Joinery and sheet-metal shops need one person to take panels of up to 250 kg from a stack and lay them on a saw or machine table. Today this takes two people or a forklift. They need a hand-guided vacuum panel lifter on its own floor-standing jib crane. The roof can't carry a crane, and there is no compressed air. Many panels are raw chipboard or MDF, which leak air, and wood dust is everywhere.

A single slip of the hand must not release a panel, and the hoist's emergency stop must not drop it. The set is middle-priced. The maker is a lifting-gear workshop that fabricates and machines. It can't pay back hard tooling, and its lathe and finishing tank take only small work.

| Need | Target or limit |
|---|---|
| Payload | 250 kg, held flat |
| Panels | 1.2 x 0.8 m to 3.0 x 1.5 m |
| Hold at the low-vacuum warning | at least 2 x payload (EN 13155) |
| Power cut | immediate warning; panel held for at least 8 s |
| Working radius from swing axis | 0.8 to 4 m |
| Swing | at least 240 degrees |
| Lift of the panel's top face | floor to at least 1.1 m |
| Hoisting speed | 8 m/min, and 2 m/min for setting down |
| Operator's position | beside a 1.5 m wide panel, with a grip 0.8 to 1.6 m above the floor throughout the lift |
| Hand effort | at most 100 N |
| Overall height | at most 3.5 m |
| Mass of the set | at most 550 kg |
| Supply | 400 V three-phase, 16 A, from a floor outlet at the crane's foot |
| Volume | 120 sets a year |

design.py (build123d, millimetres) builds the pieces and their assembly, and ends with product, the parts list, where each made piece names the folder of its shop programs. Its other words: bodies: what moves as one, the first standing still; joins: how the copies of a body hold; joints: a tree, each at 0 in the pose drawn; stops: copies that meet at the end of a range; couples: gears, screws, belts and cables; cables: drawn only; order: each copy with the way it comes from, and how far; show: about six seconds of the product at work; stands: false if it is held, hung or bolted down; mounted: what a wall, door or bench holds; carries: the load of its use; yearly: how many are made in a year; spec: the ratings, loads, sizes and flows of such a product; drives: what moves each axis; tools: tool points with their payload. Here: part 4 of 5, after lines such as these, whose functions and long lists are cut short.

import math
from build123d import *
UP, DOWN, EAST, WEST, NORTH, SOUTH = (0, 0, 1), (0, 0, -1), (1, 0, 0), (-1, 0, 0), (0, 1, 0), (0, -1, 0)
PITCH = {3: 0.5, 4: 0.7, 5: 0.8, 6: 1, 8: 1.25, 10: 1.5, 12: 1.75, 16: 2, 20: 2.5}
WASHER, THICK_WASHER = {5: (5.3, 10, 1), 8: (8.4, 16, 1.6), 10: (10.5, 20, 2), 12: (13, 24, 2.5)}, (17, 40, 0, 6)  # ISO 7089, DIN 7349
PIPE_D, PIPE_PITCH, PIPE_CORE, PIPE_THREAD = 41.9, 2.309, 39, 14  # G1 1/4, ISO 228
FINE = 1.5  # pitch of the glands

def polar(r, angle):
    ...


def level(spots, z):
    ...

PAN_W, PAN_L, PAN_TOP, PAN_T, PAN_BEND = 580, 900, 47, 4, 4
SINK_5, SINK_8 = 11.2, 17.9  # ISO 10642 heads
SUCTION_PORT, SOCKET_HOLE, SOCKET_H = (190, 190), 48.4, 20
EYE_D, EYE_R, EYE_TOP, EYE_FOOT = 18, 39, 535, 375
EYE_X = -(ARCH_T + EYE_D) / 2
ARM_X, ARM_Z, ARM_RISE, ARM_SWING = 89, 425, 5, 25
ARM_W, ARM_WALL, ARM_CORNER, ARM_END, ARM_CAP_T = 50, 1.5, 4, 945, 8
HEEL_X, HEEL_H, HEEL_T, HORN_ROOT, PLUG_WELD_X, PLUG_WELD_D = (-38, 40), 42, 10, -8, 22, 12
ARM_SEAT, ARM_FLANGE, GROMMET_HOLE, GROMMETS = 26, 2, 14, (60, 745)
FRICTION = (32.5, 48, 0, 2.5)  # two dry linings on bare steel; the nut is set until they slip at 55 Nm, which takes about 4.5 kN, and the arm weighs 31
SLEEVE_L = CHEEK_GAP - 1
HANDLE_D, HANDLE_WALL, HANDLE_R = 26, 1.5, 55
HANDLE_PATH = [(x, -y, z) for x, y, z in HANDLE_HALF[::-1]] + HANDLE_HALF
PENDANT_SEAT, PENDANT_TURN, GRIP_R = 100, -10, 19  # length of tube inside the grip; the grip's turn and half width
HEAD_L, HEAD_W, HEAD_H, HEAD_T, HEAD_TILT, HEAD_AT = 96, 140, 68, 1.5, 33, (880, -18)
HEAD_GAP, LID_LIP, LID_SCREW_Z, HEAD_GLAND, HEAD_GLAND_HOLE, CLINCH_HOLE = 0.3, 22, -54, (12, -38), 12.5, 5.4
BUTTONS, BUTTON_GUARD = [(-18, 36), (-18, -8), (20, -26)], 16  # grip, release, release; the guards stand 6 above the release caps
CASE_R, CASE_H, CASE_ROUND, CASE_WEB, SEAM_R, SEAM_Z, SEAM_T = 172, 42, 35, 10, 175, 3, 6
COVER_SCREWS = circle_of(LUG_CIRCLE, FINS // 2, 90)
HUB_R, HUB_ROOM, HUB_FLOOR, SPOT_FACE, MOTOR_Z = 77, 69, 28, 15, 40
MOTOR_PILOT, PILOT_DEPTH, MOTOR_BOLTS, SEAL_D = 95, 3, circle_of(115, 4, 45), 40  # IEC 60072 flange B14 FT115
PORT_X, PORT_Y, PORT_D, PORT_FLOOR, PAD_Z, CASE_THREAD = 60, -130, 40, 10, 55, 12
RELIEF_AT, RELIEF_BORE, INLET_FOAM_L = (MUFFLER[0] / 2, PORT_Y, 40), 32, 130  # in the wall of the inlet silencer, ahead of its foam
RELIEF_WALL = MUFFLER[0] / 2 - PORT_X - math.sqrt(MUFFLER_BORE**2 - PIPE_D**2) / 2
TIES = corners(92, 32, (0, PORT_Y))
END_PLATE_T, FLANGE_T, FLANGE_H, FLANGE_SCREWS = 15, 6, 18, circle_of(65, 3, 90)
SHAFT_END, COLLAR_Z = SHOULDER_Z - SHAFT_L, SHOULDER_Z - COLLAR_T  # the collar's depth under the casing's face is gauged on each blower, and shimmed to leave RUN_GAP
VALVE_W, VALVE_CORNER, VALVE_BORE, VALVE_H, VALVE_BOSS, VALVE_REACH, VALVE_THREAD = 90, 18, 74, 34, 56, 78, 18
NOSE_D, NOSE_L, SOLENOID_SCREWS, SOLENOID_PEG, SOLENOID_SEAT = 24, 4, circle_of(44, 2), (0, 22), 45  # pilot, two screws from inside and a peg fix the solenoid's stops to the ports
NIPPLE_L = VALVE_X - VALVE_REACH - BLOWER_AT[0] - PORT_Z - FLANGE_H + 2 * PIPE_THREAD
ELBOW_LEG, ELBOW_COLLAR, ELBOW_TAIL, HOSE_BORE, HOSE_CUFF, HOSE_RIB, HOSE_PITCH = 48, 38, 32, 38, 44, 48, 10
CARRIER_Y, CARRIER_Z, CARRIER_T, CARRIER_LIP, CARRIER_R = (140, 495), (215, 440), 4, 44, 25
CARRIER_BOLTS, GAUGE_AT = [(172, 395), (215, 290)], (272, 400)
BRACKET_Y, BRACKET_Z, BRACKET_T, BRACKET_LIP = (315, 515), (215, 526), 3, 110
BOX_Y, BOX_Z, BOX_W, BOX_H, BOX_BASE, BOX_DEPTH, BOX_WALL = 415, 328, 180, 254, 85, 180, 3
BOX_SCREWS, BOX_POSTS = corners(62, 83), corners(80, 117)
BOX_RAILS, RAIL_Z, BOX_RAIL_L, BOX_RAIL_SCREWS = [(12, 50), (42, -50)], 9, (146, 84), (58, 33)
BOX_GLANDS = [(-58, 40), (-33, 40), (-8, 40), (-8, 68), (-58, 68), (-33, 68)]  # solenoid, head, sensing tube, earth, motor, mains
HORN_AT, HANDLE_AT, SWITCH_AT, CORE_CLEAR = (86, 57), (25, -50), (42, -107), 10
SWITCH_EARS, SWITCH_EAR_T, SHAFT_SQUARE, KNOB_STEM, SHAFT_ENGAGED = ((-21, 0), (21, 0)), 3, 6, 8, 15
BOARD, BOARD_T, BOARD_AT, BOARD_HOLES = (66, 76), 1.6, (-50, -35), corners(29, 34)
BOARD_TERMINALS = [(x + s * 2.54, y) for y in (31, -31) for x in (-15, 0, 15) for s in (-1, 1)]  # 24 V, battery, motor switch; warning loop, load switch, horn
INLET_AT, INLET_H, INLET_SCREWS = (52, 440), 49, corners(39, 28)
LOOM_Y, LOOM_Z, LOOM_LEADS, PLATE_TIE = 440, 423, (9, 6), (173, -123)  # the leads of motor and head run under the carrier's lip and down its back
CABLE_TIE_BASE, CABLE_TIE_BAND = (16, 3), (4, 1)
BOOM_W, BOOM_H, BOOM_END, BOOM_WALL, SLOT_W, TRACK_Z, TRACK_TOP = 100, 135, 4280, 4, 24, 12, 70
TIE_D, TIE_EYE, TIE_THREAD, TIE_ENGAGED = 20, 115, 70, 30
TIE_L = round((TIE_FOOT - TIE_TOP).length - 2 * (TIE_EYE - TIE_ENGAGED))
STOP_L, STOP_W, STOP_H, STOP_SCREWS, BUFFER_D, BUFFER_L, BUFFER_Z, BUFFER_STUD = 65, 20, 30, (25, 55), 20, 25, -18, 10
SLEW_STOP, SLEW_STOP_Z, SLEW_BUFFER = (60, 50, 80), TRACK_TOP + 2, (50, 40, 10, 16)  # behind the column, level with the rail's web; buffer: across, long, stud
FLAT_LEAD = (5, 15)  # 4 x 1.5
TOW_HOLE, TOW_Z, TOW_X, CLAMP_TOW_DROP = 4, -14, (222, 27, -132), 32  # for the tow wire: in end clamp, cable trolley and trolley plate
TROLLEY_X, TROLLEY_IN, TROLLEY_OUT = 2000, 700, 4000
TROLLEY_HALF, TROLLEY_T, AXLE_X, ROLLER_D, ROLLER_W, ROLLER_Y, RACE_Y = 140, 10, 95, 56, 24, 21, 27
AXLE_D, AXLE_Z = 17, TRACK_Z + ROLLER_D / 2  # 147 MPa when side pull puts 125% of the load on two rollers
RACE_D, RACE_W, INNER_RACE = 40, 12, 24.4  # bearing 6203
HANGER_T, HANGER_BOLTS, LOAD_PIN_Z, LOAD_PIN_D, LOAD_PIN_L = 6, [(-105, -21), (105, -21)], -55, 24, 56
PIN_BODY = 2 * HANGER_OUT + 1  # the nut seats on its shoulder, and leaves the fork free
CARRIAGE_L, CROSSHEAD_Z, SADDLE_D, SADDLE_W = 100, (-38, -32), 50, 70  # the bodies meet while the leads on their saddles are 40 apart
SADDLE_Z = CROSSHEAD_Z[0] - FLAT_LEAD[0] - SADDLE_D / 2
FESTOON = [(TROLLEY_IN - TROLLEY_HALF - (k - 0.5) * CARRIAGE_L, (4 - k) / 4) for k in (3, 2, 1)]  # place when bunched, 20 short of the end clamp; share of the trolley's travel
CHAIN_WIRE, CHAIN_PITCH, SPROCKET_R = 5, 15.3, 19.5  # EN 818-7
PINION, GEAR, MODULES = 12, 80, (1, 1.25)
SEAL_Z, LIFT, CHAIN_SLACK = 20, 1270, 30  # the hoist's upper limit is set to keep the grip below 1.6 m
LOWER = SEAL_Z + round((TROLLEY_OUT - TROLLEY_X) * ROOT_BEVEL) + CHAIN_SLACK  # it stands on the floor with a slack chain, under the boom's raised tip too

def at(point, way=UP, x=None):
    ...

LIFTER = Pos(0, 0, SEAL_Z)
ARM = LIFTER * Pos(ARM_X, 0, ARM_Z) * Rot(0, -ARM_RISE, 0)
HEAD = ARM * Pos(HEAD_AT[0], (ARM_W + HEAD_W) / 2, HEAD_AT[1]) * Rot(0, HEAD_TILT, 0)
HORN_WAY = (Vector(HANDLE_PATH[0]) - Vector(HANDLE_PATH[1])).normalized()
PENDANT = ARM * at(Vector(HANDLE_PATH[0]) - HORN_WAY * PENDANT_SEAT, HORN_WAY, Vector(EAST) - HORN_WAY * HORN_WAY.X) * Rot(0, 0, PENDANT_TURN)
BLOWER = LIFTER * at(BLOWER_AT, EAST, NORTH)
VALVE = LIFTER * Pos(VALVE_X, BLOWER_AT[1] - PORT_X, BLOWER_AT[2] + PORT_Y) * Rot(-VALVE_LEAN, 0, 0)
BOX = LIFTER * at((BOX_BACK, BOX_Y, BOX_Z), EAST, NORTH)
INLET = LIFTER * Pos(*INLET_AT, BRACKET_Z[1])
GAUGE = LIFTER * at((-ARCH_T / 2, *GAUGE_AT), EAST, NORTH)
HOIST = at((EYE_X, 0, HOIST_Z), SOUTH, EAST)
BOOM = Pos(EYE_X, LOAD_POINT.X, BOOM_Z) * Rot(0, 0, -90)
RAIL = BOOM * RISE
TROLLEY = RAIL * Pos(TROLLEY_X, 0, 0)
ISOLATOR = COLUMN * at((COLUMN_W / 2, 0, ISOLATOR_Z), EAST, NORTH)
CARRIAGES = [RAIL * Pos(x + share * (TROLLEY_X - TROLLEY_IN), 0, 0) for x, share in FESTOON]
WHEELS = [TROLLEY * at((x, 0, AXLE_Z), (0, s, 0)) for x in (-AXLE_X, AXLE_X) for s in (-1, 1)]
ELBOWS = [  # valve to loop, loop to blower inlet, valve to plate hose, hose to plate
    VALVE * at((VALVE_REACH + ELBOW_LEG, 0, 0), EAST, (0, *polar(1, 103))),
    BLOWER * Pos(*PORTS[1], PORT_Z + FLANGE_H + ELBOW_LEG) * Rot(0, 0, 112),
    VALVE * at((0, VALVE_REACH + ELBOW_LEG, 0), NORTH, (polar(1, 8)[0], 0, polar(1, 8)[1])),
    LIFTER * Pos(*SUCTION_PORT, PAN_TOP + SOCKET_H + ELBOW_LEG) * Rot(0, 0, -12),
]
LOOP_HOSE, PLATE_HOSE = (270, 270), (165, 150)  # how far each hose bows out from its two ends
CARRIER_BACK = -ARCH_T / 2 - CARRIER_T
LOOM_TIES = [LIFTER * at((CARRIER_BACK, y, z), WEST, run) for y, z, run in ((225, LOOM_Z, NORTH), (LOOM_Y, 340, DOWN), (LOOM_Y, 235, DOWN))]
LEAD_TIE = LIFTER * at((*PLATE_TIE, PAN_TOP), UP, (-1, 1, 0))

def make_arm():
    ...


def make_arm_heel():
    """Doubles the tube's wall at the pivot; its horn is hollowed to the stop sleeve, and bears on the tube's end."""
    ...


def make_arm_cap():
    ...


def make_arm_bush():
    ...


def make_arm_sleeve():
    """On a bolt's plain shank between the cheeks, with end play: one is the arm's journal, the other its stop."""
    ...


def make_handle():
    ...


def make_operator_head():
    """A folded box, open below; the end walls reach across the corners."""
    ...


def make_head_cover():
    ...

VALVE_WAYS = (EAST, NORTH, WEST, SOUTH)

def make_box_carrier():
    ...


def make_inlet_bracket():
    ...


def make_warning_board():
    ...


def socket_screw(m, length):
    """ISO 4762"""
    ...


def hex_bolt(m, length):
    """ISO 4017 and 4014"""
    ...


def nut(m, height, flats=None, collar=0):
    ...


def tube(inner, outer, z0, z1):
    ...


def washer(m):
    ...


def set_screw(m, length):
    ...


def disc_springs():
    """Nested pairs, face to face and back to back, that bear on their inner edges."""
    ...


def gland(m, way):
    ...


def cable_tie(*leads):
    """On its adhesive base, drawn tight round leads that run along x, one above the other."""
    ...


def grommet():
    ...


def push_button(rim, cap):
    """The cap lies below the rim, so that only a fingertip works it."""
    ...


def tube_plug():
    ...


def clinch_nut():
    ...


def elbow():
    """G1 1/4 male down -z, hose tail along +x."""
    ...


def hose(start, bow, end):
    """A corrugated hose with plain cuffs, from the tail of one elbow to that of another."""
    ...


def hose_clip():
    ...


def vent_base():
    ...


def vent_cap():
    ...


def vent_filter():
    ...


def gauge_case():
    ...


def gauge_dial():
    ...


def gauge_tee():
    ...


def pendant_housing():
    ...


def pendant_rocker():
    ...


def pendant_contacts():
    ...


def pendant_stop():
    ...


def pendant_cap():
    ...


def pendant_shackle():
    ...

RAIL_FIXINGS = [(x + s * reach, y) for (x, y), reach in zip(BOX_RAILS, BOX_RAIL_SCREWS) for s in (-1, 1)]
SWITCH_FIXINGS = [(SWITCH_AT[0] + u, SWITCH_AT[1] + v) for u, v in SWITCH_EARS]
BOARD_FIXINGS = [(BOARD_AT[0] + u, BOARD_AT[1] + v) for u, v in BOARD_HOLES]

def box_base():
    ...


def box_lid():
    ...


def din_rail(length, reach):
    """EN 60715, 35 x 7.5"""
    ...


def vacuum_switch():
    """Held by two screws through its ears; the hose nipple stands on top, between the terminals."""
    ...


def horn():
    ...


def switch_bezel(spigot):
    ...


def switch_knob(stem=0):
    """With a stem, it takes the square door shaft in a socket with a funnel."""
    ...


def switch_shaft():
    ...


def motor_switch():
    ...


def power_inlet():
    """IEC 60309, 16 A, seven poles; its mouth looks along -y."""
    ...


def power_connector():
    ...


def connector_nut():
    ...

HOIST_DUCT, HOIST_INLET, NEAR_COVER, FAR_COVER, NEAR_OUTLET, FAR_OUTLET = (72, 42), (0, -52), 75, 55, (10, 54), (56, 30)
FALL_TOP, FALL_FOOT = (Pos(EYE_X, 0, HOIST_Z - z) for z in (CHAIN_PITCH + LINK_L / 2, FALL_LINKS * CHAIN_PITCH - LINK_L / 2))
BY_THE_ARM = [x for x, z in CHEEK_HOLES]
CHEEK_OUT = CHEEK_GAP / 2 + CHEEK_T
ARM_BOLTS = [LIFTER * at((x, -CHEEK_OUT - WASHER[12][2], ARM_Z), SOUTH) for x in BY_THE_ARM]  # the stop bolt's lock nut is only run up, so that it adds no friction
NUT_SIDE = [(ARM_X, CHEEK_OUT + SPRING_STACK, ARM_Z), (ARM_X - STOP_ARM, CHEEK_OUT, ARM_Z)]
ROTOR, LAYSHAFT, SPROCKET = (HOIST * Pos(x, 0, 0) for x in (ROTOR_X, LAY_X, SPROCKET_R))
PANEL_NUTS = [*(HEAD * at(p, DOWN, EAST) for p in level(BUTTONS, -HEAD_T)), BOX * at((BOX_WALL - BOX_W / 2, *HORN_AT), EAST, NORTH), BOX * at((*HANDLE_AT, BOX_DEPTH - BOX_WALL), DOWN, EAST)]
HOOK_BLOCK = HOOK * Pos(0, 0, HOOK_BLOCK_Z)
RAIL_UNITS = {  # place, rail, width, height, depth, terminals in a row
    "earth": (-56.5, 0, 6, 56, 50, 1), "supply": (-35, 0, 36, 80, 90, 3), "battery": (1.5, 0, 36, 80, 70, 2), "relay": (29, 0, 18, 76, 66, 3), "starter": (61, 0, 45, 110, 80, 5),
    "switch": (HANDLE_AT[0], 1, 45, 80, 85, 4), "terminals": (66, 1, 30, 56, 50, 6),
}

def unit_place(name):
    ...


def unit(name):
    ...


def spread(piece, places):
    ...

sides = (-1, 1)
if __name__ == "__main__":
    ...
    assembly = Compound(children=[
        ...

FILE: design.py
        VALVE * at((0, -VALVE_REACH, 0), SOUTH) * vent_base(),  # Vent base-1
        VALVE * at((0, -VALVE_REACH, 0), SOUTH) * vent_filter(),  # Vent filter-1
        VALVE * at((0, -VALVE_REACH, 0), SOUTH, (1, 0, 2)) * vent_cap(),  # Vent cap-1
        *spread(elbow(), ELBOWS),  # Hose elbow
        LIFTER * hose(ELBOWS[0], LOOP_HOSE, ELBOWS[1]),  # Loop hose-1
        LIFTER * hose(ELBOWS[2], PLATE_HOSE, ELBOWS[3]),  # Plate hose-1
        *spread(hose_clip(), [e * at((ELBOW_COLLAR + 8, 0, 0), EAST, side) for e, side in zip(ELBOWS, (DOWN, DOWN, UP, UP))]),  # Hose clip

        LIFTER * make_box_carrier(),  # Box carrier-1
        *spread(hex_bolt(8, 16), [LIFTER * at((CARRIER_BACK, *p), WEST) for p in CARRIER_BOLTS]),  # Carrier bolt
        *spread(cable_tie(*LOOM_LEADS), LOOM_TIES),  # Loom tie
        LEAD_TIE * cable_tie(6),  # Lead tie-1
        LIFTER * make_inlet_bracket(),  # Inlet bracket-1
        BOX * box_base(),  # Control box-1
        BOX * box_lid(),  # Control box lid-1
        *spread(washer(5), [BOX * at(p) for p in level(BOX_SCREWS, BOX_WALL)]),  # Sealing washer
        *spread(socket_screw(5, 20), [BOX * at(p) for p in level(BOX_SCREWS, BOX_WALL + WASHER[5][2])]),  # Box screw
        *spread(nut(5, 4.7, collar=1.5), [BOX * at(p, DOWN) for p in level(BOX_SCREWS, -BRACKET_T - CARRIER_T)]),  # Box nut
        *spread(socket_screw(4, 20), [BOX * at(p) for p in level(BOX_POSTS, BOX_BASE + 10)]),  # Lid screw
        BOX * Pos(*BOX_RAILS[0], RAIL_Z) * din_rail(BOX_RAIL_L[0], BOX_RAIL_SCREWS[0]),  # Upper DIN rail-1
        BOX * Pos(*BOX_RAILS[1], RAIL_Z) * din_rail(BOX_RAIL_L[1], BOX_RAIL_SCREWS[1]),  # Lower DIN rail-1
        *spread(socket_screw(4, 8), [BOX * at(p) for p in level(RAIL_FIXINGS, RAIL_Z + 1)]),  # DIN rail screw
        unit("supply"),  # Power supply-1
        unit("battery"),  # Battery-1
        unit("relay"),  # Valve relay-1
        unit("starter"),  # Blower starter-1
        unit("terminals"),  # Terminal block-1
        unit("earth"),  # Earth terminal-1
        unit_place("switch") * motor_switch(),  # Motor switch-1
        BOX * Pos(*HANDLE_AT) * switch_shaft(),  # Motor switch shaft-1
        BOX * Pos(*HANDLE_AT, BOX_DEPTH - 1) * switch_bezel(10),  # Switch collar-1
        BOX * Pos(*HANDLE_AT, BOX_DEPTH - 1) * switch_knob(KNOB_STEM),  # Switch knob-1
        BOX * Pos(*BOARD_AT, RAIL_Z) * make_warning_board(),  # Warning board-1
        *spread(socket_screw(3, 8), [BOX * at(p) for p in level(BOARD_FIXINGS, RAIL_Z + BOARD_T)]),  # Board screw
        BOX * Pos(*SWITCH_AT, RAIL_Z) * vacuum_switch(),  # Vacuum switch-1
        *spread(socket_screw(4, 10), [BOX * at(p) for p in level(SWITCH_FIXINGS, RAIL_Z + SWITCH_EAR_T)]),  # Switch screw
        BOX * at((-BOX_W / 2, *HORN_AT), WEST) * horn(),  # Horn-1
        *spread(gland(16, 6.2), [BOX * at((x, -BOX_H / 2, z), SOUTH) for x, z in BOX_GLANDS[:4]]),  # Signal gland
        *spread(gland(16, 9.2), [BOX * at((x, -BOX_H / 2, z), SOUTH) for x, z in BOX_GLANDS[4:]]),  # Power gland
        *spread(nut(16, 4, 20), [BOX * at((x, BOX_WALL - BOX_H / 2, z), NORTH, UP) for x, z in BOX_GLANDS]),  # Box gland nut
        GAUGE * gauge_case(),  # Vacuum gauge-1
        GAUGE * gauge_dial(),  # Gauge dial-1
        GAUGE * gauge_tee(),  # Gauge tee-1
        INLET * power_inlet(),  # Power inlet-1
        *spread(socket_screw(4, 16), [INLET * at(p) for p in level(INLET_SCREWS, 5)]),  # Inlet screw
        *spread(nut(4, 3.2, collar=1.8), [INLET * at(p, DOWN) for p in level(INLET_SCREWS, -BRACKET_T)]),  # Inlet nut
        INLET * power_connector(),  # Power connector-1
        INLET * connector_nut(),  # Connector nut-1

        *spread(make_arm_sleeve(), [LIFTER * at((x, -SLEEVE_L / 2, ARM_Z), NORTH) for x in BY_THE_ARM]),  # Arm sleeve
        ARM_BOLTS[0] * hex_bolt(12, 110),  # Arm bolt-1
        ARM_BOLTS[1] * hex_bolt(12, 100),  # Arm stop bolt-1
        *spread(tube(*FRICTION), [ARM * at((0, s * ARM_W / 2, 0), (0, s, 0)) for s in sides]),  # Friction washer
        LIFTER * at((ARM_X, CHEEK_OUT, ARM_Z), NORTH) * disc_springs(),  # Disc spring-1
        *spread(washer(12), [LIFTER * at((x, -CHEEK_OUT, ARM_Z), SOUTH) for x in BY_THE_ARM] + [LIFTER * at(p, NORTH) for p in NUT_SIDE]),  # Arm washer
        *spread(nut(12, 10.8, collar=3.6), [LIFTER * at(p, NORTH) * Pos(0, 0, WASHER[12][2]) for p in NUT_SIDE]),  # Arm nut
        ARM * make_arm(),  # Arm-1
        *spread(make_arm_heel(), [ARM * at((0, y, 0), SOUTH, EAST) for y in (ARM_WALL + HEEL_T - ARM_W / 2, ARM_W / 2 - ARM_WALL)]),  # Arm heel
        *spread(make_arm_bush(), [ARM * at((0, s * ARM_W / 2, 0), (0, -s, 0)) for s in sides]),  # Arm bush
        ARM * at((ARM_END, 0, 0), EAST, NORTH) * make_arm_cap(),  # Arm cap-1
        ARM * make_handle(),  # Handle-1
        ARM * at(HANDLE_PATH[-1], (HORN_WAY.X, -HORN_WAY.Y, HORN_WAY.Z)) * tube_plug(),  # Handle plug-1
        *spread(grommet(), [ARM * Pos(x, 0, -ARM_W / 2) for x in GROMMETS]),  # Grommet
        HEAD * make_operator_head(),  # Operator head-1
        HEAD * Pos(0, 0, -HEAD_H) * Rot(0, 180, 0) * make_head_cover(),  # Head cover-1
        *spread(socket_screw(4, 8), [HEAD * at((s * HEAD_L / 2, 0, LID_SCREW_Z), (s, 0, 0)) for s in sides]),  # Head screw
        *spread(clinch_nut(), [HEAD * at((s * (HEAD_L / 2 - 2 * HEAD_T), 0, LID_SCREW_Z), (-s, 0, 0)) for s in sides]),  # Clinch nut
        HEAD * Pos(*BUTTONS[0]) * push_button(6, 5),  # Grip button-1
        *spread(push_button(BUTTON_GUARD, 10), [HEAD * Pos(*p) for p in BUTTONS[1:]]),  # Push button
        *spread(nut(22, 4, 26), PANEL_NUTS),  # Panel nut
        HEAD * at((HEAD_GLAND[0], -HEAD_W / 2, HEAD_GLAND[1]), SOUTH) * gland(12, 6.2),  # Head gland-1
        HEAD * at((HEAD_GLAND[0], HEAD_T - HEAD_W / 2, HEAD_GLAND[1]), NORTH) * nut(12, 4, 15),  # Gland nut-1
        PENDANT * pendant_housing(),  # Pendant-1
        PENDANT * pendant_rocker(),  # Pendant rocker-1
        PENDANT * pendant_contacts(),  # Pendant contacts-1
        PENDANT * pendant_stop(),  # Stop button-1
        PENDANT * pendant_cap(),  # Pendant cap-1
        PENDANT * pendant_shackle(),  # Pendant shackle-1
        PENDANT * at((HANDLE_D / 2 + 6, 0, 16), EAST) * set_screw(6, 6),  # Pendant screw-1
    ])


# ---- The product
def n(name, last=1, first=1):
    return [f"{name}-{k}" for k in range(first, last + 1)]


def one(*names):
    return [f"{name}-1" for name in names]


def spot(frame, point=(0, 0, 0)):
    return [round(v, 3) for v in (frame * Pos(*point)).position]


def way(frame, direction=UP):
    return [round(v, 5) for v in ((frame * Pos(*direction)).position - frame.position).normalized()]


def thread(d, pitch, start, end, male=False):
    start, end = ((0, 0, p) if isinstance(p, (int, float)) else p for p in (start, end))
    return {"male": male, "d": d, "pitch": pitch, "from": list(start), "to": list(end)}


def taps(m, spots, z0, z1):
    return [thread(m, PITCH[m], (x, y, z0), (x, y, z1)) for x, y in spots]


def pipe(start, end, male=False):
    return thread(PIPE_D, PIPE_PITCH, start, end, male)


def made(material, finish, *names, **more):
    return {name: {"folder": name.lower().replace(" ", "_"), "material": material, "finish": finish, **more} for name in names}


def bought(name, finish, material, grams, *threads, **more):
    return {"bought": name, "finish": finish, "material": material, "grams": grams, **({"threads": list(threads)} if threads else {}), **more}


def standard(sizes):
    return {name: {"bought": size} for name, size in sizes.items()}


S235, S355, ALU, PROFILE, CASTING = "mild steel S235", "structural steel S355", "aluminium 6061-T6", "aluminium 6063-T6", "aluminium A356"
WHITE, GREY, BLACK, BLUE = "#e6e7e1 paint", "#d9dbdd paint", "#1d1e20 paint", "#1659c4 paint"
RED, YELLOW, PALE, DARK = "#c8343c plastic", "#f2c230 plastic", "#d8d9d0 plastic", "#1b1c1f plastic"
CHAIN_HOIST = "electric chain hoist 400 kg, 8/2 m/min, with motor 400 V 0.6/0.15 kW, gearbox, slip clutch, brake, limit switch, slack-chain switch with two load steps, chain and hook"
MOTOR = "three-phase motor 400 V 1.5 kW 2850 rpm, flange B14 FT115 with reduced run-out, extended shaft 24 x 52, located front bearing, with thermal switch 500 V"
ROTARY_SOLENOID = "rotary solenoid 24 V 24 W, 90 degrees, 0.6 Nm, spring return, face mounting with pilot and peg"
HOIST_PENDANT = "hoist control pendant 42 V with two-step rocker and emergency stop switch"
MAIN_SWITCH = "isolator switch 400 V 25 A, three poles"
MOTOR_SWITCH = "motor protection switch 400 V 6.3 A, short-circuit trip at 82 A only, with auxiliary contact and door shaft"
DOOR_HANDLE = "door coupling handle, red and yellow"
COUPLER = "connector IEC 60309 400 V 16 A, seven poles"
RELIEF = "vacuum relief valve G1 1/4, opens at 150 mbar, 120 m3/h at 170 mbar, with 0.1 mm intake filter"
FESTOON_TROLLEY, VENT, VACUUM_GAUGE = "cable trolley with saddle", "vent silencer G1 1/4 with 0.1 mm filter pad", "vacuum gauge 63, 0 to -250 mbar, G1/4 at the back"

# Screws and studs without a lock nut are set with threadlocker. Pipe threads take anaerobic sealant, which also fixes each fitting's direction;
# the joint faces of blower, silencer and port flanges take liquid gasket.
pieces = {
    **made(S235, GREY, "Base plate", "Column", "Gusset", "Lower bearing plate", "Upper bearing plate", "Slew stop"),
    **made(S235, WHITE, "Suction pan", "Pan corner", "Pan rib", "Long rim bar", "Short rim bar", "Strip", "Blower seat", "Suction socket", "Frame foot", "Foot stay", "Cheek",
           "Arm", "Arm cap", "Box carrier", "Inlet bracket"),
    **made(S355, WHITE, "Arch", "Lifting eye", "Arm heel", "Handle"),
    **made("steel DC01", WHITE, "Operator head", "Head cover"),
    **made(S235, "zinc steel", "Long clamp bar", "Short clamp bar", "Stop block", "Flywheel"),
    **made(S355, "zinc steel", "Trolley plate", "Hanger", "Tie rod"),
    **made("steel C45", "zinc steel", "Pivot pin", "Clevis pin", "Axle", "Load pin"),
    **made("free-cutting steel 11SMnPb30", "zinc steel", "Axle spacer", "Arm sleeve", "Pressure plate", "Impeller collar"),
    **made("stainless steel 303", "stainless steel", "Valve spindle"),
    **made("stainless steel 304", "stainless steel", "Valve vane"),
    **made("phosphor bronze", "bronze", "Pivot bush"),
    **made("acetal (POM)", "white plastic", "Roller", "Arm bush"),
    **made(PROFILE, "anodised aluminium", "Boom rail", "Upright"),  # the rail is too long for the shop's tank, and comes anodised from the extruder
    **made(PROFILE, WHITE, "Silencer housing"),
    **made(ALU, BLACK, "Lower pivot block", "Upper pivot block", "Tie shoe", "Rail cap"),
    **made(ALU, WHITE, "End plate", "Port flange", "Valve cover", "Valve bonnet"),
    **made(CASTING, WHITE, "Blower casing", "Blower cover", "Valve body"),
    **made(CASTING, "aluminium", "Impeller"),
    **made("rubber NBR", "#23272e rubber", "Long skirt", "Short skirt"),
    **made("FR4", "green plastic", "Warning board"),
    **standard({
        "Pin screw": "ISO4762 M8x25", "Isolator screw": "ISO4762 M4x12", "Block screw": "ISO4762 M12x45", "Rail screw": "ISO4762 M12x35", "Tie nut": "ISO4035 M20",
        "Clevis clip": "DIN6799 12", "Shoe screw": "ISO4762 M10x65", "Shoe washer": "ISO7089 M10", "Shoe dowel": "ISO2338 25x60", "Lock nut M16": "ISO7040 M16", "Cap bolt": "ISO4017 M12x25",
        "Stop screw": "ISO4762 M8x45", "Earth screw": "ISO4762 M6x8", "Earth bolt": "ISO4762 M6x16", "Earth nut": "ISO7040 M6", "Roller inner ring": "BEARING 6203", "Roller outer ring": "BEARING 6203", "Hanger bolt": "ISO4017 M10x40",
        "Hanger nut": "ISO7040 M10", "Hanger washer": "ISO7089 M10", "Seal screw": "ISO10642 M5x16", "Foot washer": "ISO7089 M12", "Foot bolt": "ISO4017 M12x25",
        "Blower cover screw": "ISO4762 M6x70", "Motor screw": "ISO4762 M8x25", "Silencer stud": "ROD M6x230", "Silencer nut": "ISO4032 M6",
        "Flange screw": "ISO4762 M5x16", "Blower washer": "ISO7089 M8", "Blower bolt": "ISO4017 M8x16", "Valve O-ring": "ORING 70x2", "Valve screw": "ISO4762 M5x16",
        "Vane screw": "ISO4762 M4x10", "Carrier bolt": "ISO4017 M8x16", "Box screw": "ISO4762 M5x20", "Sealing washer": "NYLON M5", "Box nut": "ISO7040 M5", "Lid screw": "ISO4762 M4x20", "DIN rail screw": "ISO4762 M4x8",
        "Board screw": "ISO4762 M3x8", "Inlet screw": "ISO4762 M4x16", "Inlet nut": "ISO10511 M4", "Arm washer": "ISO7089 M12", "Arm nut": "ISO7040 M12",
        "Head screw": "ISO4762 M4x8", "Clinch nut": "CLINCH M4", "Pendant screw": "ISO4026 M6x6", "Balancing screw": "ISO4026 M10x16", "Solenoid screw": "ISO4762 M5x25", "Switch screw": "ISO4762 M4x10"}),
    "Isolator": bought(MAIN_SWITCH, PALE, "PC", 220, thread(22, 1, 6, 0)),
    "Isolator collar": bought(MAIN_SWITCH, YELLOW, "PC", 30, thread(22, 1, 0, -4.5, True)),
    "Isolator knob": bought(MAIN_SWITCH, RED, "PC", 25),
    "Column gland": bought("cable gland M20 x 1.5 for flat cable 5 x 15", PALE, "PA6", 12, thread(20, FINE, 0, -8, True)),
    "Rod eye": bought("forged rod eye M20, 16 bore", "zinc steel", "steel C45", 400, thread(20, 2.5, TIE_EYE, TIE_EYE - 38)),
    "Load pin washer": bought("thick washer 17 x 40 x 6, DIN 7349", "zinc steel", S235, 48),
    "Grease nipple": bought("grease nipple A M6, DIN 71412", "zinc steel", "free-cutting steel 11SMnPb30", 3, thread(6, 1, 0, -5.5, True)),
    "Slew buffer": bought("rubber crane buffer 50 x 40 with M10 stud, 16 kN", "black rubber", "rubber NR", 140, thread(10, 1.5, 0, -SLEW_BUFFER[3], True)),
    "Axle clip": bought("circlip 17 x 1, DIN 471", "blackened steel", "spring steel", 0.8, flexible=True),
    "End clamp": bought("festoon end clamp with cable cleat for flat cable 5 x 15", "#1f7fd6 plastic", "PA6-GF30", 150),
    "Buffer": bought("rubber buffer 20 x 25 with M6 stud", "black rubber", "rubber NR", 15, thread(6, 1, 0, -BUFFER_STUD, True)),
    "Earth lug": bought("ring terminal M6 with toothed washer, for the earth wire", "brass", "brass C360", 3),
    "Cable trolley": bought(FESTOON_TROLLEY, "#1f7fd6 plastic", "PA6", 130),
    "Cable saddle": bought(FESTOON_TROLLEY, "#123f9e plastic", "PA6", 20),
    "Saddle screw": bought(FESTOON_TROLLEY, "zinc steel", "bolt steel 23MnB4", 12),
    "Hoist housing": bought(CHAIN_HOIST, BLACK, "aluminium A380", 5000),
    "Hoist eye": bought(CHAIN_HOIST, BLACK, "steel C45", 750),
    "Hoist gear cover": bought(CHAIN_HOIST, BLACK, "aluminium A380", 700),
    "Hoist control cover": bought(CHAIN_HOIST, BLUE, "aluminium A380", 1200),
    "Hoist motor cover": bought(CHAIN_HOIST, BLUE, "aluminium A380", 1000),
    "Hoist cover screw": bought(CHAIN_HOIST, "zinc steel", "bolt steel 23MnB4", 12),
    "Hoist plug": bought(CHAIN_HOIST, DARK, "PA6 V0", 40),
    "Hoist stator": bought(CHAIN_HOIST, "copper", "electrical steel M400-50A", 3100),
    "Hoist rotor": bought(CHAIN_HOIST, "steel", "electrical steel M400-50A", 1200),
    "Slip clutch": bought(CHAIN_HOIST, "blackened steel", "steel C45", 90),
    "Pinion shaft": bought(CHAIN_HOIST, "steel", "case-hardening steel 16MnCr5", 110),
    "Brake disc": bought(CHAIN_HOIST, "blackened steel", "steel C45", 120),
    "Brake magnet": bought(CHAIN_HOIST, "zinc steel", S235, 1150),
    "Layshaft": bought(CHAIN_HOIST, "steel", "case-hardening steel 16MnCr5", 420),
    "Output gear": bought(CHAIN_HOIST, "steel", "case-hardening steel 16MnCr5", 720),
    "Chain wheel": bought(CHAIN_HOIST, "steel", "case-hardening steel 16MnCr5", 330),
    "Gear bearing": bought(CHAIN_HOIST, "steel", "bearing steel 100Cr6", 19),  # 6000
    "Chain wheel bearing": bought(CHAIN_HOIST, "steel", "bearing steel 100Cr6", 37),  # 6904
    "Hoist limit switch": bought(CHAIN_HOIST, PALE, "PA6", 150),
    "Slack-chain switch": bought(CHAIN_HOIST, "grey plastic", "PA6", 40),
    "Hoist transformer": bought(CHAIN_HOIST, "#1659c4 plastic", "PA6", 600),
    "Hoist terminals": bought(CHAIN_HOIST, "grey plastic", "PA6", 90),
    "Hoist contactor": bought(CHAIN_HOIST, PALE, "PA6", 190),
    "Chain container": bought(CHAIN_HOIST, DARK, "PP", 600),
    "Slack chain": bought(CHAIN_HOIST, "zinc steel", "bolt steel 23MnB4", 150),
    "Load chain": bought(CHAIN_HOIST, "zinc steel", "bolt steel 23MnB4", 234),
    "Hook block": bought(CHAIN_HOIST, BLACK, "aluminium A380", 330),
    "Hook bearing": bought(CHAIN_HOIST, "steel", "bearing steel 100Cr6", 23),  # 51102
    "Hook": bought(CHAIN_HOIST, "zinc steel", "alloy steel 42CrMo4", 520),
    "Hook latch": bought(CHAIN_HOIST, "zinc steel", "spring steel", 4, flexible=True),
    "Rib pad": bought("rubber U profile 12 x 14 for a 5 mm edge, 470 long", "black rubber", "rubber NBR", 70),
    "Dust filter": bought("mesh suction strainer G1 1/4", "stainless steel", "stainless steel 304", 120, pipe(0, 8, True)),
    "Sensing nipple": bought("hose nipple M5 for 4 bore tube", "brass", "brass C360", 3, thread(5, 0.8, 0, -4, True)),
    "Shaft seal": bought("radial shaft seal 28 x 40 x 7, DIN 3760", "black rubber", "rubber FKM", 8),
    "Motor frame": bought(MOTOR, WHITE, "aluminium A380", 2200, *taps(8, MOTOR_BOLTS, MOTOR_Z, 55)),
    "Motor stator": bought(MOTOR, "copper", "electrical steel M400-50A", 6000),
    "Motor rotor": bought(MOTOR, "steel", "steel C45", 3400, thread(8, 1.25, SHAFT_END, SHAFT_END + 20)),
    "Motor front bearing": bought(MOTOR, "steel", "bearing steel 100Cr6", 200),  # 6206
    "Motor rear bearing": bought(MOTOR, "steel", "bearing steel 100Cr6", 105),  # 6204
    "Motor end shield": bought(MOTOR, WHITE, "aluminium A380", 400),
    "Motor fan": bought(MOTOR, DARK, "PP", 60),
    "Motor cowl": bought(MOTOR, WHITE, "steel DC01", 450),
    "Shaft key": bought("parallel key 8 x 7 x 40, DIN 6885", "steel", "steel C45", 17),
    "Impeller screw": bought("countersunk socket screw M8 x 25, 10.9, with a thread-locking coat to DIN 267-27", "zinc steel", "steel 10.9", 11, thread(8, PITCH[8], 4 - SINK_8 / 2, -25, True)),
    "Impeller shim": bought("pack of shim rings 25 x 36, DIN 988, made up to 0.6 to 2 in steps of 0.05", "steel", "spring steel", 5),
    "Silencer foam": bought("sound-absorbing foam sleeve 70 x 44, 195 long", "dark grey rubber", "foam", 18),
    "Inlet foam": bought("sound-absorbing foam sleeve 70 x 44, 130 long", "dark grey rubber", "foam", 12),
    "Pipe nipple": bought("barrel nipple 1 1/4, EN 10241", "zinc steel", S235, 250, pipe(0, PIPE_THREAD + 2, True), pipe(NIPPLE_L, NIPPLE_L - PIPE_THREAD - 2, True)),
    "Valve bush": bought("wrapped plain bearing bush 12 x 14 x 8, steel with a PTFE lining, ISO 3547", "steel", "steel DC01", 2.5),
    "Relief valve": bought(RELIEF, "aluminium", ALU, 260, pipe(0, -PIPE_THREAD, True)),
    "Relief filter": bought(RELIEF, "stainless steel", "stainless steel 304", 70),
    "Valve pin": bought("spring pin 4 x 10, ISO 8752", "blackened steel", "spring steel", 0.6),
    "Solenoid": bought(ROTARY_SOLENOID, "zinc steel", S235, 950, *taps(5, SOLENOID_SCREWS, 0, 10)),
    "Solenoid armature": bought(ROTARY_SOLENOID, "blackened steel", S235, 260),
    "Solenoid plug": bought(ROTARY_SOLENOID, DARK, "PA6", 25),
    "Vent base": bought(VENT, "zinc steel", "aluminium A380", 80, pipe(0, -PIPE_THREAD, True)),
    "Vent filter": bought(VENT, "dark grey rubber", "foam", 2),
    "Vent cap": bought(VENT, "#7d4438 plastic", "PA6", 25),
    "Hose elbow": bought("hose elbow G1 1/4 x 38", "#cfcfc8 paint", "aluminium A380", 230, pipe(-ELBOW_LEG, -ELBOW_LEG - PIPE_THREAD, True)),
    "Loop hose": bought("corrugated vacuum hose, 38 bore, 660 long", "#b9b9b4 rubber", "TPU", 300, flexible=True),
    "Plate hose": bought("corrugated vacuum hose, 38 bore, 440 long", "#b9b9b4 rubber", "TPU", 200, flexible=True),
    "Hose clip": bought("worm-drive hose clip 32 to 50, DIN 3017", "stainless steel", "stainless steel 304", 20),
    "Control box": bought("enclosure 254 x 180 x 180 IP65, base with brass inserts", PALE, "PC", 520, *taps(4, RAIL_FIXINGS + SWITCH_FIXINGS, RAIL_Z, 1), *taps(3, BOARD_FIXINGS, RAIL_Z, 1), *taps(4, BOX_POSTS, BOX_BASE, BOX_BASE - 14)),
    "Control box lid": bought("enclosure 254 x 180 x 180 IP65, lid", PALE, "PC", 480),
    "Upper DIN rail": bought("top-hat rail 35 x 7.5, 140 long", "zinc steel", "galvanised steel DX51D", 45),
    "Lower DIN rail": bought("top-hat rail 35 x 7.5, 84 long", "zinc steel", "galvanised steel DX51D", 28),
    "Power supply": bought("DIN rail power supply 400 V to 24 V 60 W with fuse", "grey plastic", "PC V0", 330),
    "Battery": bought("DIN rail NiMH battery 12 V 0.8 Ah with fuse", DARK, "ABS V0", 260),
    "Valve relay": bought("DIN rail relay 24 V with freewheel diode, two gold-plated contacts, 1 mA to 6 A", "#2d62b5 plastic", "PC V0", 70),
    "Blower starter": bought("motor starter 400 V 9 A: contactor with 400 V coil and gold-plated auxiliary contact, electronic overload relay class 30 set to 3.4 A", PALE, "PA6 V0", 430),
    "Terminal block": bought("DIN rail terminal block 2.5 mm2, six poles with earth", "grey plastic", "PA6 V0", 60),
    "Earth terminal": bought("DIN rail terminal block 2.5 mm2 for earth, with a foot that bonds the rail", "#7fb53a plastic", "PA6 V0", 15),
    "Motor switch": bought(MOTOR_SWITCH, "dark grey plastic", "PA6 V0", 300),
    "Motor switch shaft": bought(MOTOR_SWITCH, "zinc steel", S235, 30),
    "Switch collar": bought(DOOR_HANDLE, YELLOW, "PC", 45, thread(22, 1, 0, -10, True)),
    "Switch knob": bought(DOOR_HANDLE, RED, "PC", 25),
    "Vacuum switch": bought("vacuum switch 24 V with a make and a break contact of gold, switches at 110 mbar", "aluminium", ALU, 70),
    "Horn": bought("panel buzzer 12 V 0.3 W, 100 dB", DARK, "PA6", 30, thread(22, 1, 0, -10, True)),
    "Signal gland": bought("cable gland M16 x 1.5 for 6 mm", PALE, "PA6", 7, thread(16, FINE, 0, -8, True)),
    "Power gland": bought("cable gland M16 x 1.5 for 9 mm", PALE, "PA6", 7, thread(16, FINE, 0, -8, True)),
    "Box gland nut": bought("gland lock nut M16 x 1.5", PALE, "PA6", 1, thread(16, FINE, 0, 4)),
    "Vacuum gauge": bought(VACUUM_GAUGE, "stainless steel", "stainless steel 304", 160, thread(13.1, 1.337, 0, -14, True)),
    "Gauge dial": bought(VACUUM_GAUGE, "white paint", ALU, 10),
    "Gauge tee": bought("gauge connector G1/4 with two hose nipples", "brass", "brass C360", 35, thread(13.1, 1.337, -CARRIER_T, -16)),
    "Power inlet": bought("wall inlet IEC 60309 400 V 16 A, seven poles", "#e4e4de plastic", "PA6 V0", 210),
    "Power connector": bought(COUPLER, RED, "PA6 V0", 190),
    "Connector nut": bought(COUPLER, "#e4e4de plastic", "PA6 V0", 25),
    "Handle plug": bought("ribbed tube plug 26 x 1.5", "dark grey plastic", "LDPE", 6),
    "Grommet": bought("rubber grommet 8 x 14 x 1.5", "black rubber", "rubber EPDM", 1),
    "Loom tie": bought("cable tie 4 wide on an adhesive base", PALE, "PA6", 2),
    "Lead tie": bought("cable tie 4 wide on an adhesive base, short", PALE, "PA6", 1),
    "Arm bolt": bought("hexagon bolt M12 x 110 with plain shank, ISO 4014, 8.8", "zinc steel", "bolt steel 23MnB4", 110, thread(12, 1.75, -80, -110, True)),
    "Arm stop bolt": bought("hexagon bolt M12 x 100 with plain shank, ISO 4014, 8.8", "zinc steel", "bolt steel 23MnB4", 100, thread(12, 1.75, -70, -100, True)),
    "Friction washer": bought("dry friction lining washer 32.5 x 48 x 2.5, friction 0.3 to 0.4 on steel", "dark grey plastic", "phenolic laminate", 5),
    "Disc spring": bought("stack of eight disc springs 34 x 12.3 x 1.5 in nested pairs, DIN 2093, 5.4 kN at 13 high", "blackened steel", "spring steel", 74),
    "Grip button": bought("push button switch 22 mm, break contact, 24 V 2 A", "#6f767a plastic", "PA6", 25, thread(22, 1, 0, -12, True)),
    "Push button": bought("push button switch 22 mm with full guard ring, make contact, 24 V 2 A", "#c9ccce plastic", "PA6", 30, thread(22, 1, 0, -12, True)),
    "Panel nut": bought("panel nut M22 x 1", "chrome", "brass C360", 6, thread(22, 1, 0, 4)),
    "Head gland": bought("cable gland M12 x 1.5 for 6 mm", "grey plastic", "PA6", 4, thread(12, FINE, 0, -8, True)),
    "Gland nut": bought("gland lock nut M12 x 1.5", "grey plastic", "PA6", 1, thread(12, FINE, 0, 4)),
    "Pendant": bought(HOIST_PENDANT, YELLOW, "PA6", 380, thread(6, 1, (GRIP_R, 0, 16), (HANDLE_D / 2, 0, 16))),  # the thread is a brass insert
    "Pendant rocker": bought(HOIST_PENDANT, DARK, "PA6", 15),
    "Pendant contacts": bought(HOIST_PENDANT, "grey plastic", "PA6", 40),
    "Stop button": bought(HOIST_PENDANT, RED, "PA6", 20),
    "Pendant cap": bought(HOIST_PENDANT, DARK, "PA6", 60),
    "Pendant shackle": bought(HOIST_PENDANT, "zinc steel", S235, 3),
}
for name, threads in {
    "Tie rod": [thread(20, 2.5, 0, TIE_THREAD, True), thread(20, 2.5, TIE_L, TIE_L - TIE_THREAD, True)],
    "Load pin": [thread(16, 2, LOAD_PIN_L, PIN_BODY + 3, True)],
    "Suction socket": [pipe(SOCKET_H, -PAN_T)],
    "Blower casing": taps(6, TIES, PAD_Z, PAD_Z - CASE_THREAD) + taps(6, COVER_SCREWS, SEAM_Z, SEAM_Z + CASE_THREAD),
    "Port flange": [pipe(FLANGE_H, 0)],
    "Valve body": [pipe(Vector(w) * VALVE_REACH, Vector(w) * (VALVE_REACH - VALVE_THREAD)) for w in VALVE_WAYS],
    "Silencer housing": [pipe(RELIEF_AT, Vector(RELIEF_AT) - (RELIEF_WALL, 0, 0))],
}.items():
    pieces[name]["threads"] = threads

HOIST_CASE = one("Hoist housing", "Hoist eye", "Hoist gear cover", "Hoist control cover", "Hoist motor cover", "Hoist stator", "Brake magnet", "Hoist limit switch", "Slack-chain switch", "Hoist transformer",
                 "Hoist terminals", "Chain container", "Slack chain") + n("Hoist cover screw", 8) + n("Hoist plug", 2) + n("Gear bearing", 5) + n("Chain wheel bearing", 2) + n("Hoist contactor", 2)
HOIST_MOTOR, HOIST_OUTPUT = one("Hoist rotor", "Slip clutch", "Pinion shaft", "Brake disc"), one("Output gear", "Chain wheel")
MOTOR_CASE = one("Motor frame", "Motor stator", "Motor front bearing", "Motor rear bearing", "Motor end shield", "Motor cowl")
MOTOR_SHAFT = one("Motor rotor", "Motor fan")
PENDANT_PARTS = one("Pendant", "Pendant contacts", "Pendant rocker", "Stop button", "Pendant cap", "Pendant shackle")
RAIL_GEAR = one("Earth terminal", "Power supply", "Battery", "Valve relay", "Blower starter")


def festoon_parts(k):
    return [f"Cable trolley-{k}", f"Cable saddle-{k}", *n("Saddle screw", 2 * k, 2 * k - 1)]


bodies = {
    "column": one("Base plate"),

    "boom": one("Boom rail", "Upright", "Lower pivot block", "Upper pivot block", "Tie rod", "Tie shoe", "Shoe dowel", "End clamp", "Rail cap")
    + [c for name, count in {"Rod eye": 2, "Tie nut": 2, "Pivot bush": 2, "Block screw": 8, "Rail screw": 2, "Clevis pin": 2, "Clevis clip": 4, "Shoe washer": 6, "Shoe screw": 6,
                             "Cap bolt": 2, "Stop block": 2, "Buffer": 2, "Stop screw": 6}.items() for c in n(name, count)],
    "trolley": one("Trolley plate", "Load pin", "Load pin washer", "Lock nut M16")
    + [c for name, count in {"Axle": 2, "Axle spacer": 4, "Roller inner ring": 4, "Axle clip": 4, "Hanger": 2, "Hanger washer": 4, "Hanger bolt": 2, "Hanger nut": 2}.items() for c in n(name, count)],
    **{f"roller {k}": [f"Roller-{k}", f"Roller outer ring-{k}"] for k in (1, 2, 3, 4)},
    **{f"festoon {k}": festoon_parts(k) for k in (1, 2, 3)},
    "hoist case": HOIST_CASE,
    "hoist motor": HOIST_MOTOR,
    "layshaft": one("Layshaft"),
    "chain wheel": HOIST_OUTPUT,
    "hook block": one("Hook block", "Hook bearing", "Load chain"),
    "hook": one("Hook", "Hook latch"),
    "lifter": one("Suction pan", "Strip", "Blower seat", "Suction socket", "Dust filter", "Sensing nipple", "Arch", "Lifting eye", "Blower casing", "Blower cover",
                  "Shaft seal", "Silencer housing", "Silencer foam", "Inlet foam", "End plate", "Pipe nipple", "Valve body", "Valve cover", "Valve bonnet", "Solenoid", "Solenoid plug", "Vent base", "Vent filter", "Vent cap", "Loop hose", "Plate hose",
                  "Box carrier", "Inlet bracket", "Control box", "Control box lid", "Upper DIN rail", "Lower DIN rail", "Motor switch", "Terminal block", "Switch collar", "Warning board",
                  "Vacuum switch", "Horn", "Vacuum gauge", "Gauge dial", "Gauge tee", "Power inlet", "Power connector", "Connector nut", "Relief valve", "Relief filter", "Lead tie", "Arm bolt", "Arm stop bolt", "Disc spring")
    + MOTOR_CASE + RAIL_GEAR + ["Earth lug-2", "Earth lug-3", "Earth screw-2", "Earth bolt-1", "Earth nut-1", "Panel nut-4", "Panel nut-5"]
    + [c for name, count in {"Pan corner": 4, "Pan rib": 4, "Long rim bar": 2, "Short rim bar": 2, "Long clamp bar": 2, "Short clamp bar": 2, "Seal screw": 20, "Frame foot": 2, "Foot stay": 4, "Cheek": 2,
                             "Foot washer": 4, "Foot bolt": 4, "Blower cover screw": len(COVER_SCREWS), "Motor screw": 4, "Silencer stud": 4, "Silencer nut": 4, "Port flange": 2, "Flange screw": 6, "Blower washer": 4,
                             "Blower bolt": 4, "Valve O-ring": 2, "Valve bush": 2, "Valve screw": 8, "Hose elbow": 4, "Hose clip": 4, "Carrier bolt": 2, "Box screw": 4, "Lid screw": 4, "DIN rail screw": 4,
                             "Board screw": 4, "Signal gland": 4, "Power gland": 2, "Box gland nut": 6, "Sealing washer": 4, "Box nut": 4, "Inlet screw": 4, "Inlet nut": 4, "Arm sleeve": 2, "Arm washer": 4, "Arm nut": 2,
                             "Long skirt": 2, "Short skirt": 2, "Rib pad": 4, "Valve pin": 2, "Solenoid screw": 2, "Switch screw": 2, "Loom tie": 3, "Friction washer": 2}.items() for c in n(name, count)],
    "isolator knob": one("Isolator knob"),
    "switch knob": one("Switch knob", "Motor switch shaft"),
    "impeller": MOTOR_SHAFT + one("Shaft key", "Impeller collar", "Impeller shim", "Impeller", "Flywheel", "Pressure plate", "Impeller screw") + n("Balancing screw", 2),
    "vane": one("Valve spindle", "Valve vane", "Solenoid armature") + n("Vane screw", 2),
    "arm": one("Arm", "Arm cap", "Handle", "Handle plug", "Operator head", "Head cover", "Head gland", "Gland nut", "Pendant screw", "Grip button") + PENDANT_PARTS
    + n("Arm heel", 2) + n("Arm bush", 2) + n("Grommet", 2) + n("Head screw", 2) + n("Clinch nut", 2) + n("Push button", 2) + n("Panel nut", 3),
}


def joined(how, first, *others):
    return [[copy, first, how] for group in others for copy in group]


joins = [  # MAG welds, fillet legs 0.7 x the thinner wall; all seams of the suction pan, those between its rim bars too, are welded tight
    *joined("weld", "Column-1", one("Base plate", "Lower bearing plate", "Upper bearing plate"), n("Gusset", 4), n("Slew stop", 2)),
    *joined("weld", "Base plate-1", n("Gusset", 4)),
    *joined("weld", "Suction pan-1", n("Pan corner", 4), n("Pan rib", 4), n("Long rim bar", 2), n("Short rim bar", 2), one("Strip", "Suction socket")),
    *joined("weld", "Strip-1", one("Blower seat")),
    *joined("weld", "Arch-1", n("Frame foot", 2), n("Foot stay", 4), n("Cheek", 2), one("Lifting eye")),
    *joined("weld", "Frame foot-1", n("Foot stay", 2)),
    *joined("weld", "Frame foot-2", n("Foot stay", 4, 3)),
    *joined("weld", "Arm-1", one("Arm cap", "Operator head"), n("Arm heel", 2)),  # each heel at the tube's mouth and by a plug weld
    ["Handle-1", "Arm cap-1", "weld"],
    ["Pivot bush-1", "Lower pivot block-1", "press"], ["Pivot bush-2", "Upper pivot block-1", "press"],
    *joined("press", "Trolley plate-1", n("Axle", 2)),  # a light drive fit; spacers, bearings and clips locate each axle both ways
    *[[f"Roller outer ring-{k}", f"Roller-{k}", "press"] for k in (1, 2, 3, 4)],
    *[[f"Roller inner ring-{k}", f"Axle-{(k + 1) // 2}", "press"] for k in (1, 2, 3, 4)],
    *[[f"Axle clip-{k}", f"Axle-{(k + 1) // 2}", "snap"] for k in (1, 2, 3, 4)],
    *joined("snap", "Clevis pin-1", n("Clevis clip", 2)), *joined("snap", "Clevis pin-2", n("Clevis clip", 4, 3)),
    *joined("press", "Shoe dowel-1", one("Boom rail", "Tie shoe")),
    ["Load chain-1", "Hook block-1", "linked"],  # the last link hangs on the block's pin
    *[pair for side in n("Long skirt", 2) for pair in joined("glue", side, n("Short skirt", 2))],
    *[[f"Rib pad-{k}", f"Pan rib-{k}", "glue"] for k in (1, 2, 3, 4)],
    *joined("press", "Valve body-1", n("Valve pin", 2)),
    ["Shaft seal-1", "Blower casing-1", "press"], ["Inlet foam-1", "Silencer housing-1", "glue"],
    *joined("glue", "Box carrier-1", n("Loom tie", 3)), ["Lead tie-1", "Suction pan-1", "glue"],
    ["Valve bush-1", "Valve cover-1", "press"], ["Valve bush-2", "Valve bonnet-1", "press"],
    *[[f"{name}-1", f"Hose {part}-{k}", how] for name, ends in (("Loop hose", (1, 2)), ("Plate hose", (3, 4))) for k in ends for part, how in (("elbow", "press"), ("clip", "clamp"))],  # pushed on the tail by hand
    *joined("snap", "Upper DIN rail-1", RAIL_GEAR), *joined("snap", "Lower DIN rail-1", one("Motor switch", "Terminal block")),
    ["Power connector-1", "Power inlet-1", "press"],  # plugged in, and held by the hook of its lid
    *joined("press", "Arm-1", n("Arm bush", 2)), *[[f"Arm bush-{k}", f"Arm heel-{k}", "press"] for k in (1, 2)], *joined("snap", "Arm-1", n("Grommet", 2)),
    ["Handle plug-1", "Handle-1", "press"], *joined("press", "Head cover-1", n("Clinch nut", 2)),
]


def joint(name, kind, fixed, moves, frame, axis=UP, **more):
    return {"name": name, "type": kind, "on": fixed, "moves": moves, "at": spot(frame), "axis": way(frame, axis), **more}


CHAIN_PER_DEGREE = math.radians(SPROCKET_R)
SLEW = [-90, 180]
TRAVEL = [TROLLEY_IN - TROLLEY_X, TROLLEY_OUT - TROLLEY_X]
joints = [
    joint("slew", "hinge", "column", "boom", BOOM, range=SLEW),
    joint("travel", "slide", "boom", "trolley", TROLLEY * Pos(0, 0, AXLE_Z), EAST, range=TRAVEL),
    *[joint(f"roller {k}", "hinge", "trolley", f"roller {k}", w * Pos(0, 0, RACE_Y + RACE_W / 2)) for k, w in enumerate(WHEELS, 1)],
    *[joint(f"festoon {k}", "slide", "boom", f"festoon {k}", c * Pos(0, 0, TRACK_Z), EAST, range=[t * share for t in TRAVEL]) for k, (c, (x, share)) in enumerate(zip(CARRIAGES, FESTOON), 1)],
    joint("load pin", "hinge", "trolley", "hoist case", TROLLEY * Pos(0, 0, LOAD_PIN_Z), NORTH, slack=True),  # the hoist lines up with its chain
    joint("hoist", "hinge", "hoist case", "chain wheel", SPROCKET, range=[int(-LIFT / CHAIN_PER_DEGREE), int(LOWER / CHAIN_PER_DEGREE)]),  # ended by the geared limit switch
    joint("layshaft", "hinge", "hoist case", "layshaft", LAYSHAFT * Pos(0, 0, 40)),
    joint("hoist motor", "hinge", "hoist case", "hoist motor", ROTOR),
    joint("chain", "cord", "hoist case", "hook block", FALL_TOP, range=[-LIFT, LOWER]),
    joint("swivel", "hinge", "hook block", "hook", HOOK_BLOCK * Pos(0, 0, 10)),  # has no stop, but the two leads allow about a turn each way
    joint("eye", "hinge", "hook", "lifter", LIFTER * Pos(EYE_X, 0, EYE_TOP - EYE_D / 2), NORTH, slack=True),
    joint("arm", "hinge", "lifter", "arm", ARM, SOUTH, range=[-ARM_SWING, ARM_SWING], holds_by=one("Friction washer", "Arm")),
    joint("blower", "hinge", "lifter", "impeller", BLOWER * Pos(0, 0, 50)),
    joint("valve", "hinge", "lifter", "vane", VALVE, range=[0, 90]),  # 0 grips, 90 blows off; stops and return spring are the solenoid's
    joint("isolator", "hinge", "column", "isolator knob", ISOLATOR * Pos(0, 0, 23), range=[0, 90], holds_by=one("Isolator collar", "Isolator knob")),
    joint("motor switch", "hinge", "lifter", "switch knob", BOX * Pos(*HANDLE_AT, BOX_DEPTH + 16), range=[0, 90], holds_by=one("Switch collar", "Switch knob")),
]
couples = [
    {"follows": "chain", "drive": "hoist", "ratio": CHAIN_PER_DEGREE, "drum": "Chain wheel-1"},
    {"follows": "layshaft", "drive": "hoist", "ratio": -GEAR / PINION, "between": ["Layshaft-1", "Output gear-1"]},
    {"follows": "hoist motor", "drive": "layshaft", "ratio": -GEAR / PINION, "between": ["Pinion shaft-1", "Layshaft-1"]},
    *[{"follows": f"festoon {k}", "drive": ahead, "ratio": k / (k + 1), "cable": True} for k, ahead in ((3, "travel"), (2, "festoon 3"), (1, "festoon 2"))],
]


def leg(body, frame, *points):
    """Points of a cable on one body; three more numbers fix its direction there."""
    return [[body, spot(frame, p[:3]), way(frame, p[3:]) if p[3:] else None] for p in points]


def cable(d, finish, *legs):
    through = [point for points in legs for point in points]
    for k, point in enumerate(through):
        near = [Vector(p[1]) for p in through[max(k - 1, 0):k + 2]]
        point[2] = point[2] or [round(v, 4) for v in sum(((b - a).normalized() for a, b in zip(near, near[1:])), Vector()).normalized()]
    return {"d": d, "finish": finish, "through": through}


def over_saddle(k):
    r = (SADDLE_D + FLAT_LEAD[0]) / 2
    wrap = [(x, 0, SADDLE_Z + z, z, 0, -x) for x, z in (polar(r, angle) for angle in (180, 135, 90, 45, 0))]
    return leg(f"festoon {k}", CARRIAGES[k - 1], (-r - 12, 0, LOOP_Z, 0.1, 0, 1), *wrap, (r + 12, 0, LOOP_Z, 0.1, 0, -1))


def tow_wire(start, end):
    """From one (body, frame, x) to the next, beside the saddles; it is shorter than the lead's loop, so that it takes the pull."""
    (first, near, x0), (second, far, x1) = start, end
    return cable(2, WIRE_ROPE, leg(first, near, (x0, 0, TOW_Z, *SOUTH), (x0 + 8, -48, TOW_Z - 25, *DOWN), (x0 + 185, -50, -410, *EAST)), leg(second, far, (x1 - 8, -48, TOW_Z - 25, *UP), (x1, 0, TOW_Z, *NORTH)))


def coil(body, turns):
    return leg(body, Pos(52, 150, 1830), *[(*polar(28, 90 * q), -10 * q, *polar(28, 90 * q + 90), -20 / math.pi) for q in range(4 * turns[0], 4 * turns[1])])


def spare_loop():
    """One turn of the pendant's lead under its plug, so that the strain-relief wire is always the shorter."""
    return leg("hoist case", HOIST * Pos(NEAR_OUTLET[0] + 45, -250, 65 + NEAR_OUTLET[1]), *[(*polar(-45, a), a / 30, *polar(1, a - 90), 0.04) for a in range(0, 361, 45)])


def hanging_lead(aside):
    """The pendant's lead, or its wire beside it, hangs in a bight and comes down into the cap."""
    return (leg("hoist case", Pos(aside, aside, 0), (20, -130, 1956), (20, -130, 1650), (120, -135, 1100)) + leg("lifter", Pos(aside, aside, aside), (420, -110, 665, *EAST))
            + leg("arm", Pos(-aside, aside, aside), (605, -60, 780), (735, 5, 872, 1, 0.1, 0)))


def through_gland(k):
    return leg("lifter", BOX, *[(BOX_GLANDS[k][0], y, BOX_GLANDS[k][1], *NORTH) for y in (-BOX_H / 2 - 32, -BOX_H / 2 + 14)])


def in_loom(k):
    """A lead's way through the three ties, from the arch to the foot of the carrier."""
    height = CABLE_TIE_BASE[1] + CABLE_TIE_BAND[1] + sum(LOOM_LEADS[:k]) + LOOM_LEADS[k] / 2
    ties = [leg("lifter", tie, (0, 0, height, *EAST)) for tie in LOOM_TIES]
    return ties[0] + leg("lifter", LIFTER, (CARRIER_BACK - height, LOOM_Y - 50, LOOM_Z, *NORTH), (CARRIER_BACK - height, LOOM_Y, LOOM_Z - 50, *DOWN)) + ties[1] + ties[2]


def terminal(name, pole, side):
    x, rail, width, height, depth, poles = RAIL_UNITS[name]
    return x + width * ((pole + 0.5) / poles - 0.5), BOX_RAILS[rail][1] + side * 0.38 * height, RAIL_Z + 0.7 * depth - 4


def gland_end(k):
    return BOX_GLANDS[k][0], 14 - BOX_H / 2, BOX_GLANDS[k][1], *NORTH


def core(finish, start, end, over=112, body="lifter", frame=BOX):
    """A core that rises from one terminal, passes over the devices and round the switch's shaft, and drops into another."""
    rise = [(*start, *UP), (*start[:2], over - 12, *UP)] if len(start) == 3 else [start, (start[0], start[1] + 14, start[2] + 14, *UP), (start[0], start[1] + 14, over - 12, *UP)]
    first, last = Vector(*rise[-1][:2], over), Vector(*end[:2], over)
    run = (last - first).normalized()
    across = [(*p, *run) for p in (first + run * 12, last - run * 12)] if (last - first).length > 40 else []
    shaft = Vector(*HANDLE_AT, over)
    reach = (shaft - first).dot(run)
    aside = first + run * reach - shaft
    if frame is BOX and 0 < reach < (last - first).length and aside.length < CORE_CLEAR:
        across.insert(1, (*(shaft + aside.normalized() * CORE_CLEAR), *run))
    return cable(2.5, finish, leg(body, frame, *rise, *across, (*end[:2], over - 12, *DOWN), (*end, *DOWN)))


def on_switch(contact, side):
    """The vacuum switch's make contact is 0, its break contact 1."""
    x, y = polar(8 * side, 45 + 90 * contact)
    return SWITCH_AT[0] + x, SWITCH_AT[1] + y, RAIL_Z + 44


def on_board(k):
    return BOARD_AT[0] + BOARD_TERMINALS[k][0], BOARD_AT[1] + BOARD_TERMINALS[k][1], RAIL_Z + BOARD_T + 10


def to_button(finish, start, k, side):
    """A core in the operator head, from the lead's end or from another button."""
    end = (BUTTONS[k][0] + 4 * side, BUTTONS[k][1], -30, *UP)
    return cable(2.5, finish, leg("arm", HEAD, start, ((start[0] + end[0]) / 2, max(start[1] + 16, (start[1] + end[1]) / 2), -54), end))


BLACK_LEAD, GREY_LEAD, RED_CORE, BLUE_CORE, EARTH = "black rubber", "#9a9d9c rubber", "red rubber", "blue rubber", "#7fb53a rubber"
WHITE_CORE, WIRE_ROPE = "white rubber", "zinc steel"
LOOP_Z = -410  # each loop of the festoon is 1.2 m long, for a pitch of 100 to 925
TOW_ENDS = [("boom", RAIL * Pos(0, 0, -CLAMP_TOW_DROP), TOW_X[0]), *[(f"festoon {k}", c, s * TOW_X[1]) for k, c in enumerate(CARRIAGES, 1) for s in (-1, 1)], ("trolley", TROLLEY, TOW_X[2])]
HEAD_LEAD = (HEAD_GLAND[0], -46, HEAD_GLAND[1], *NORTH)
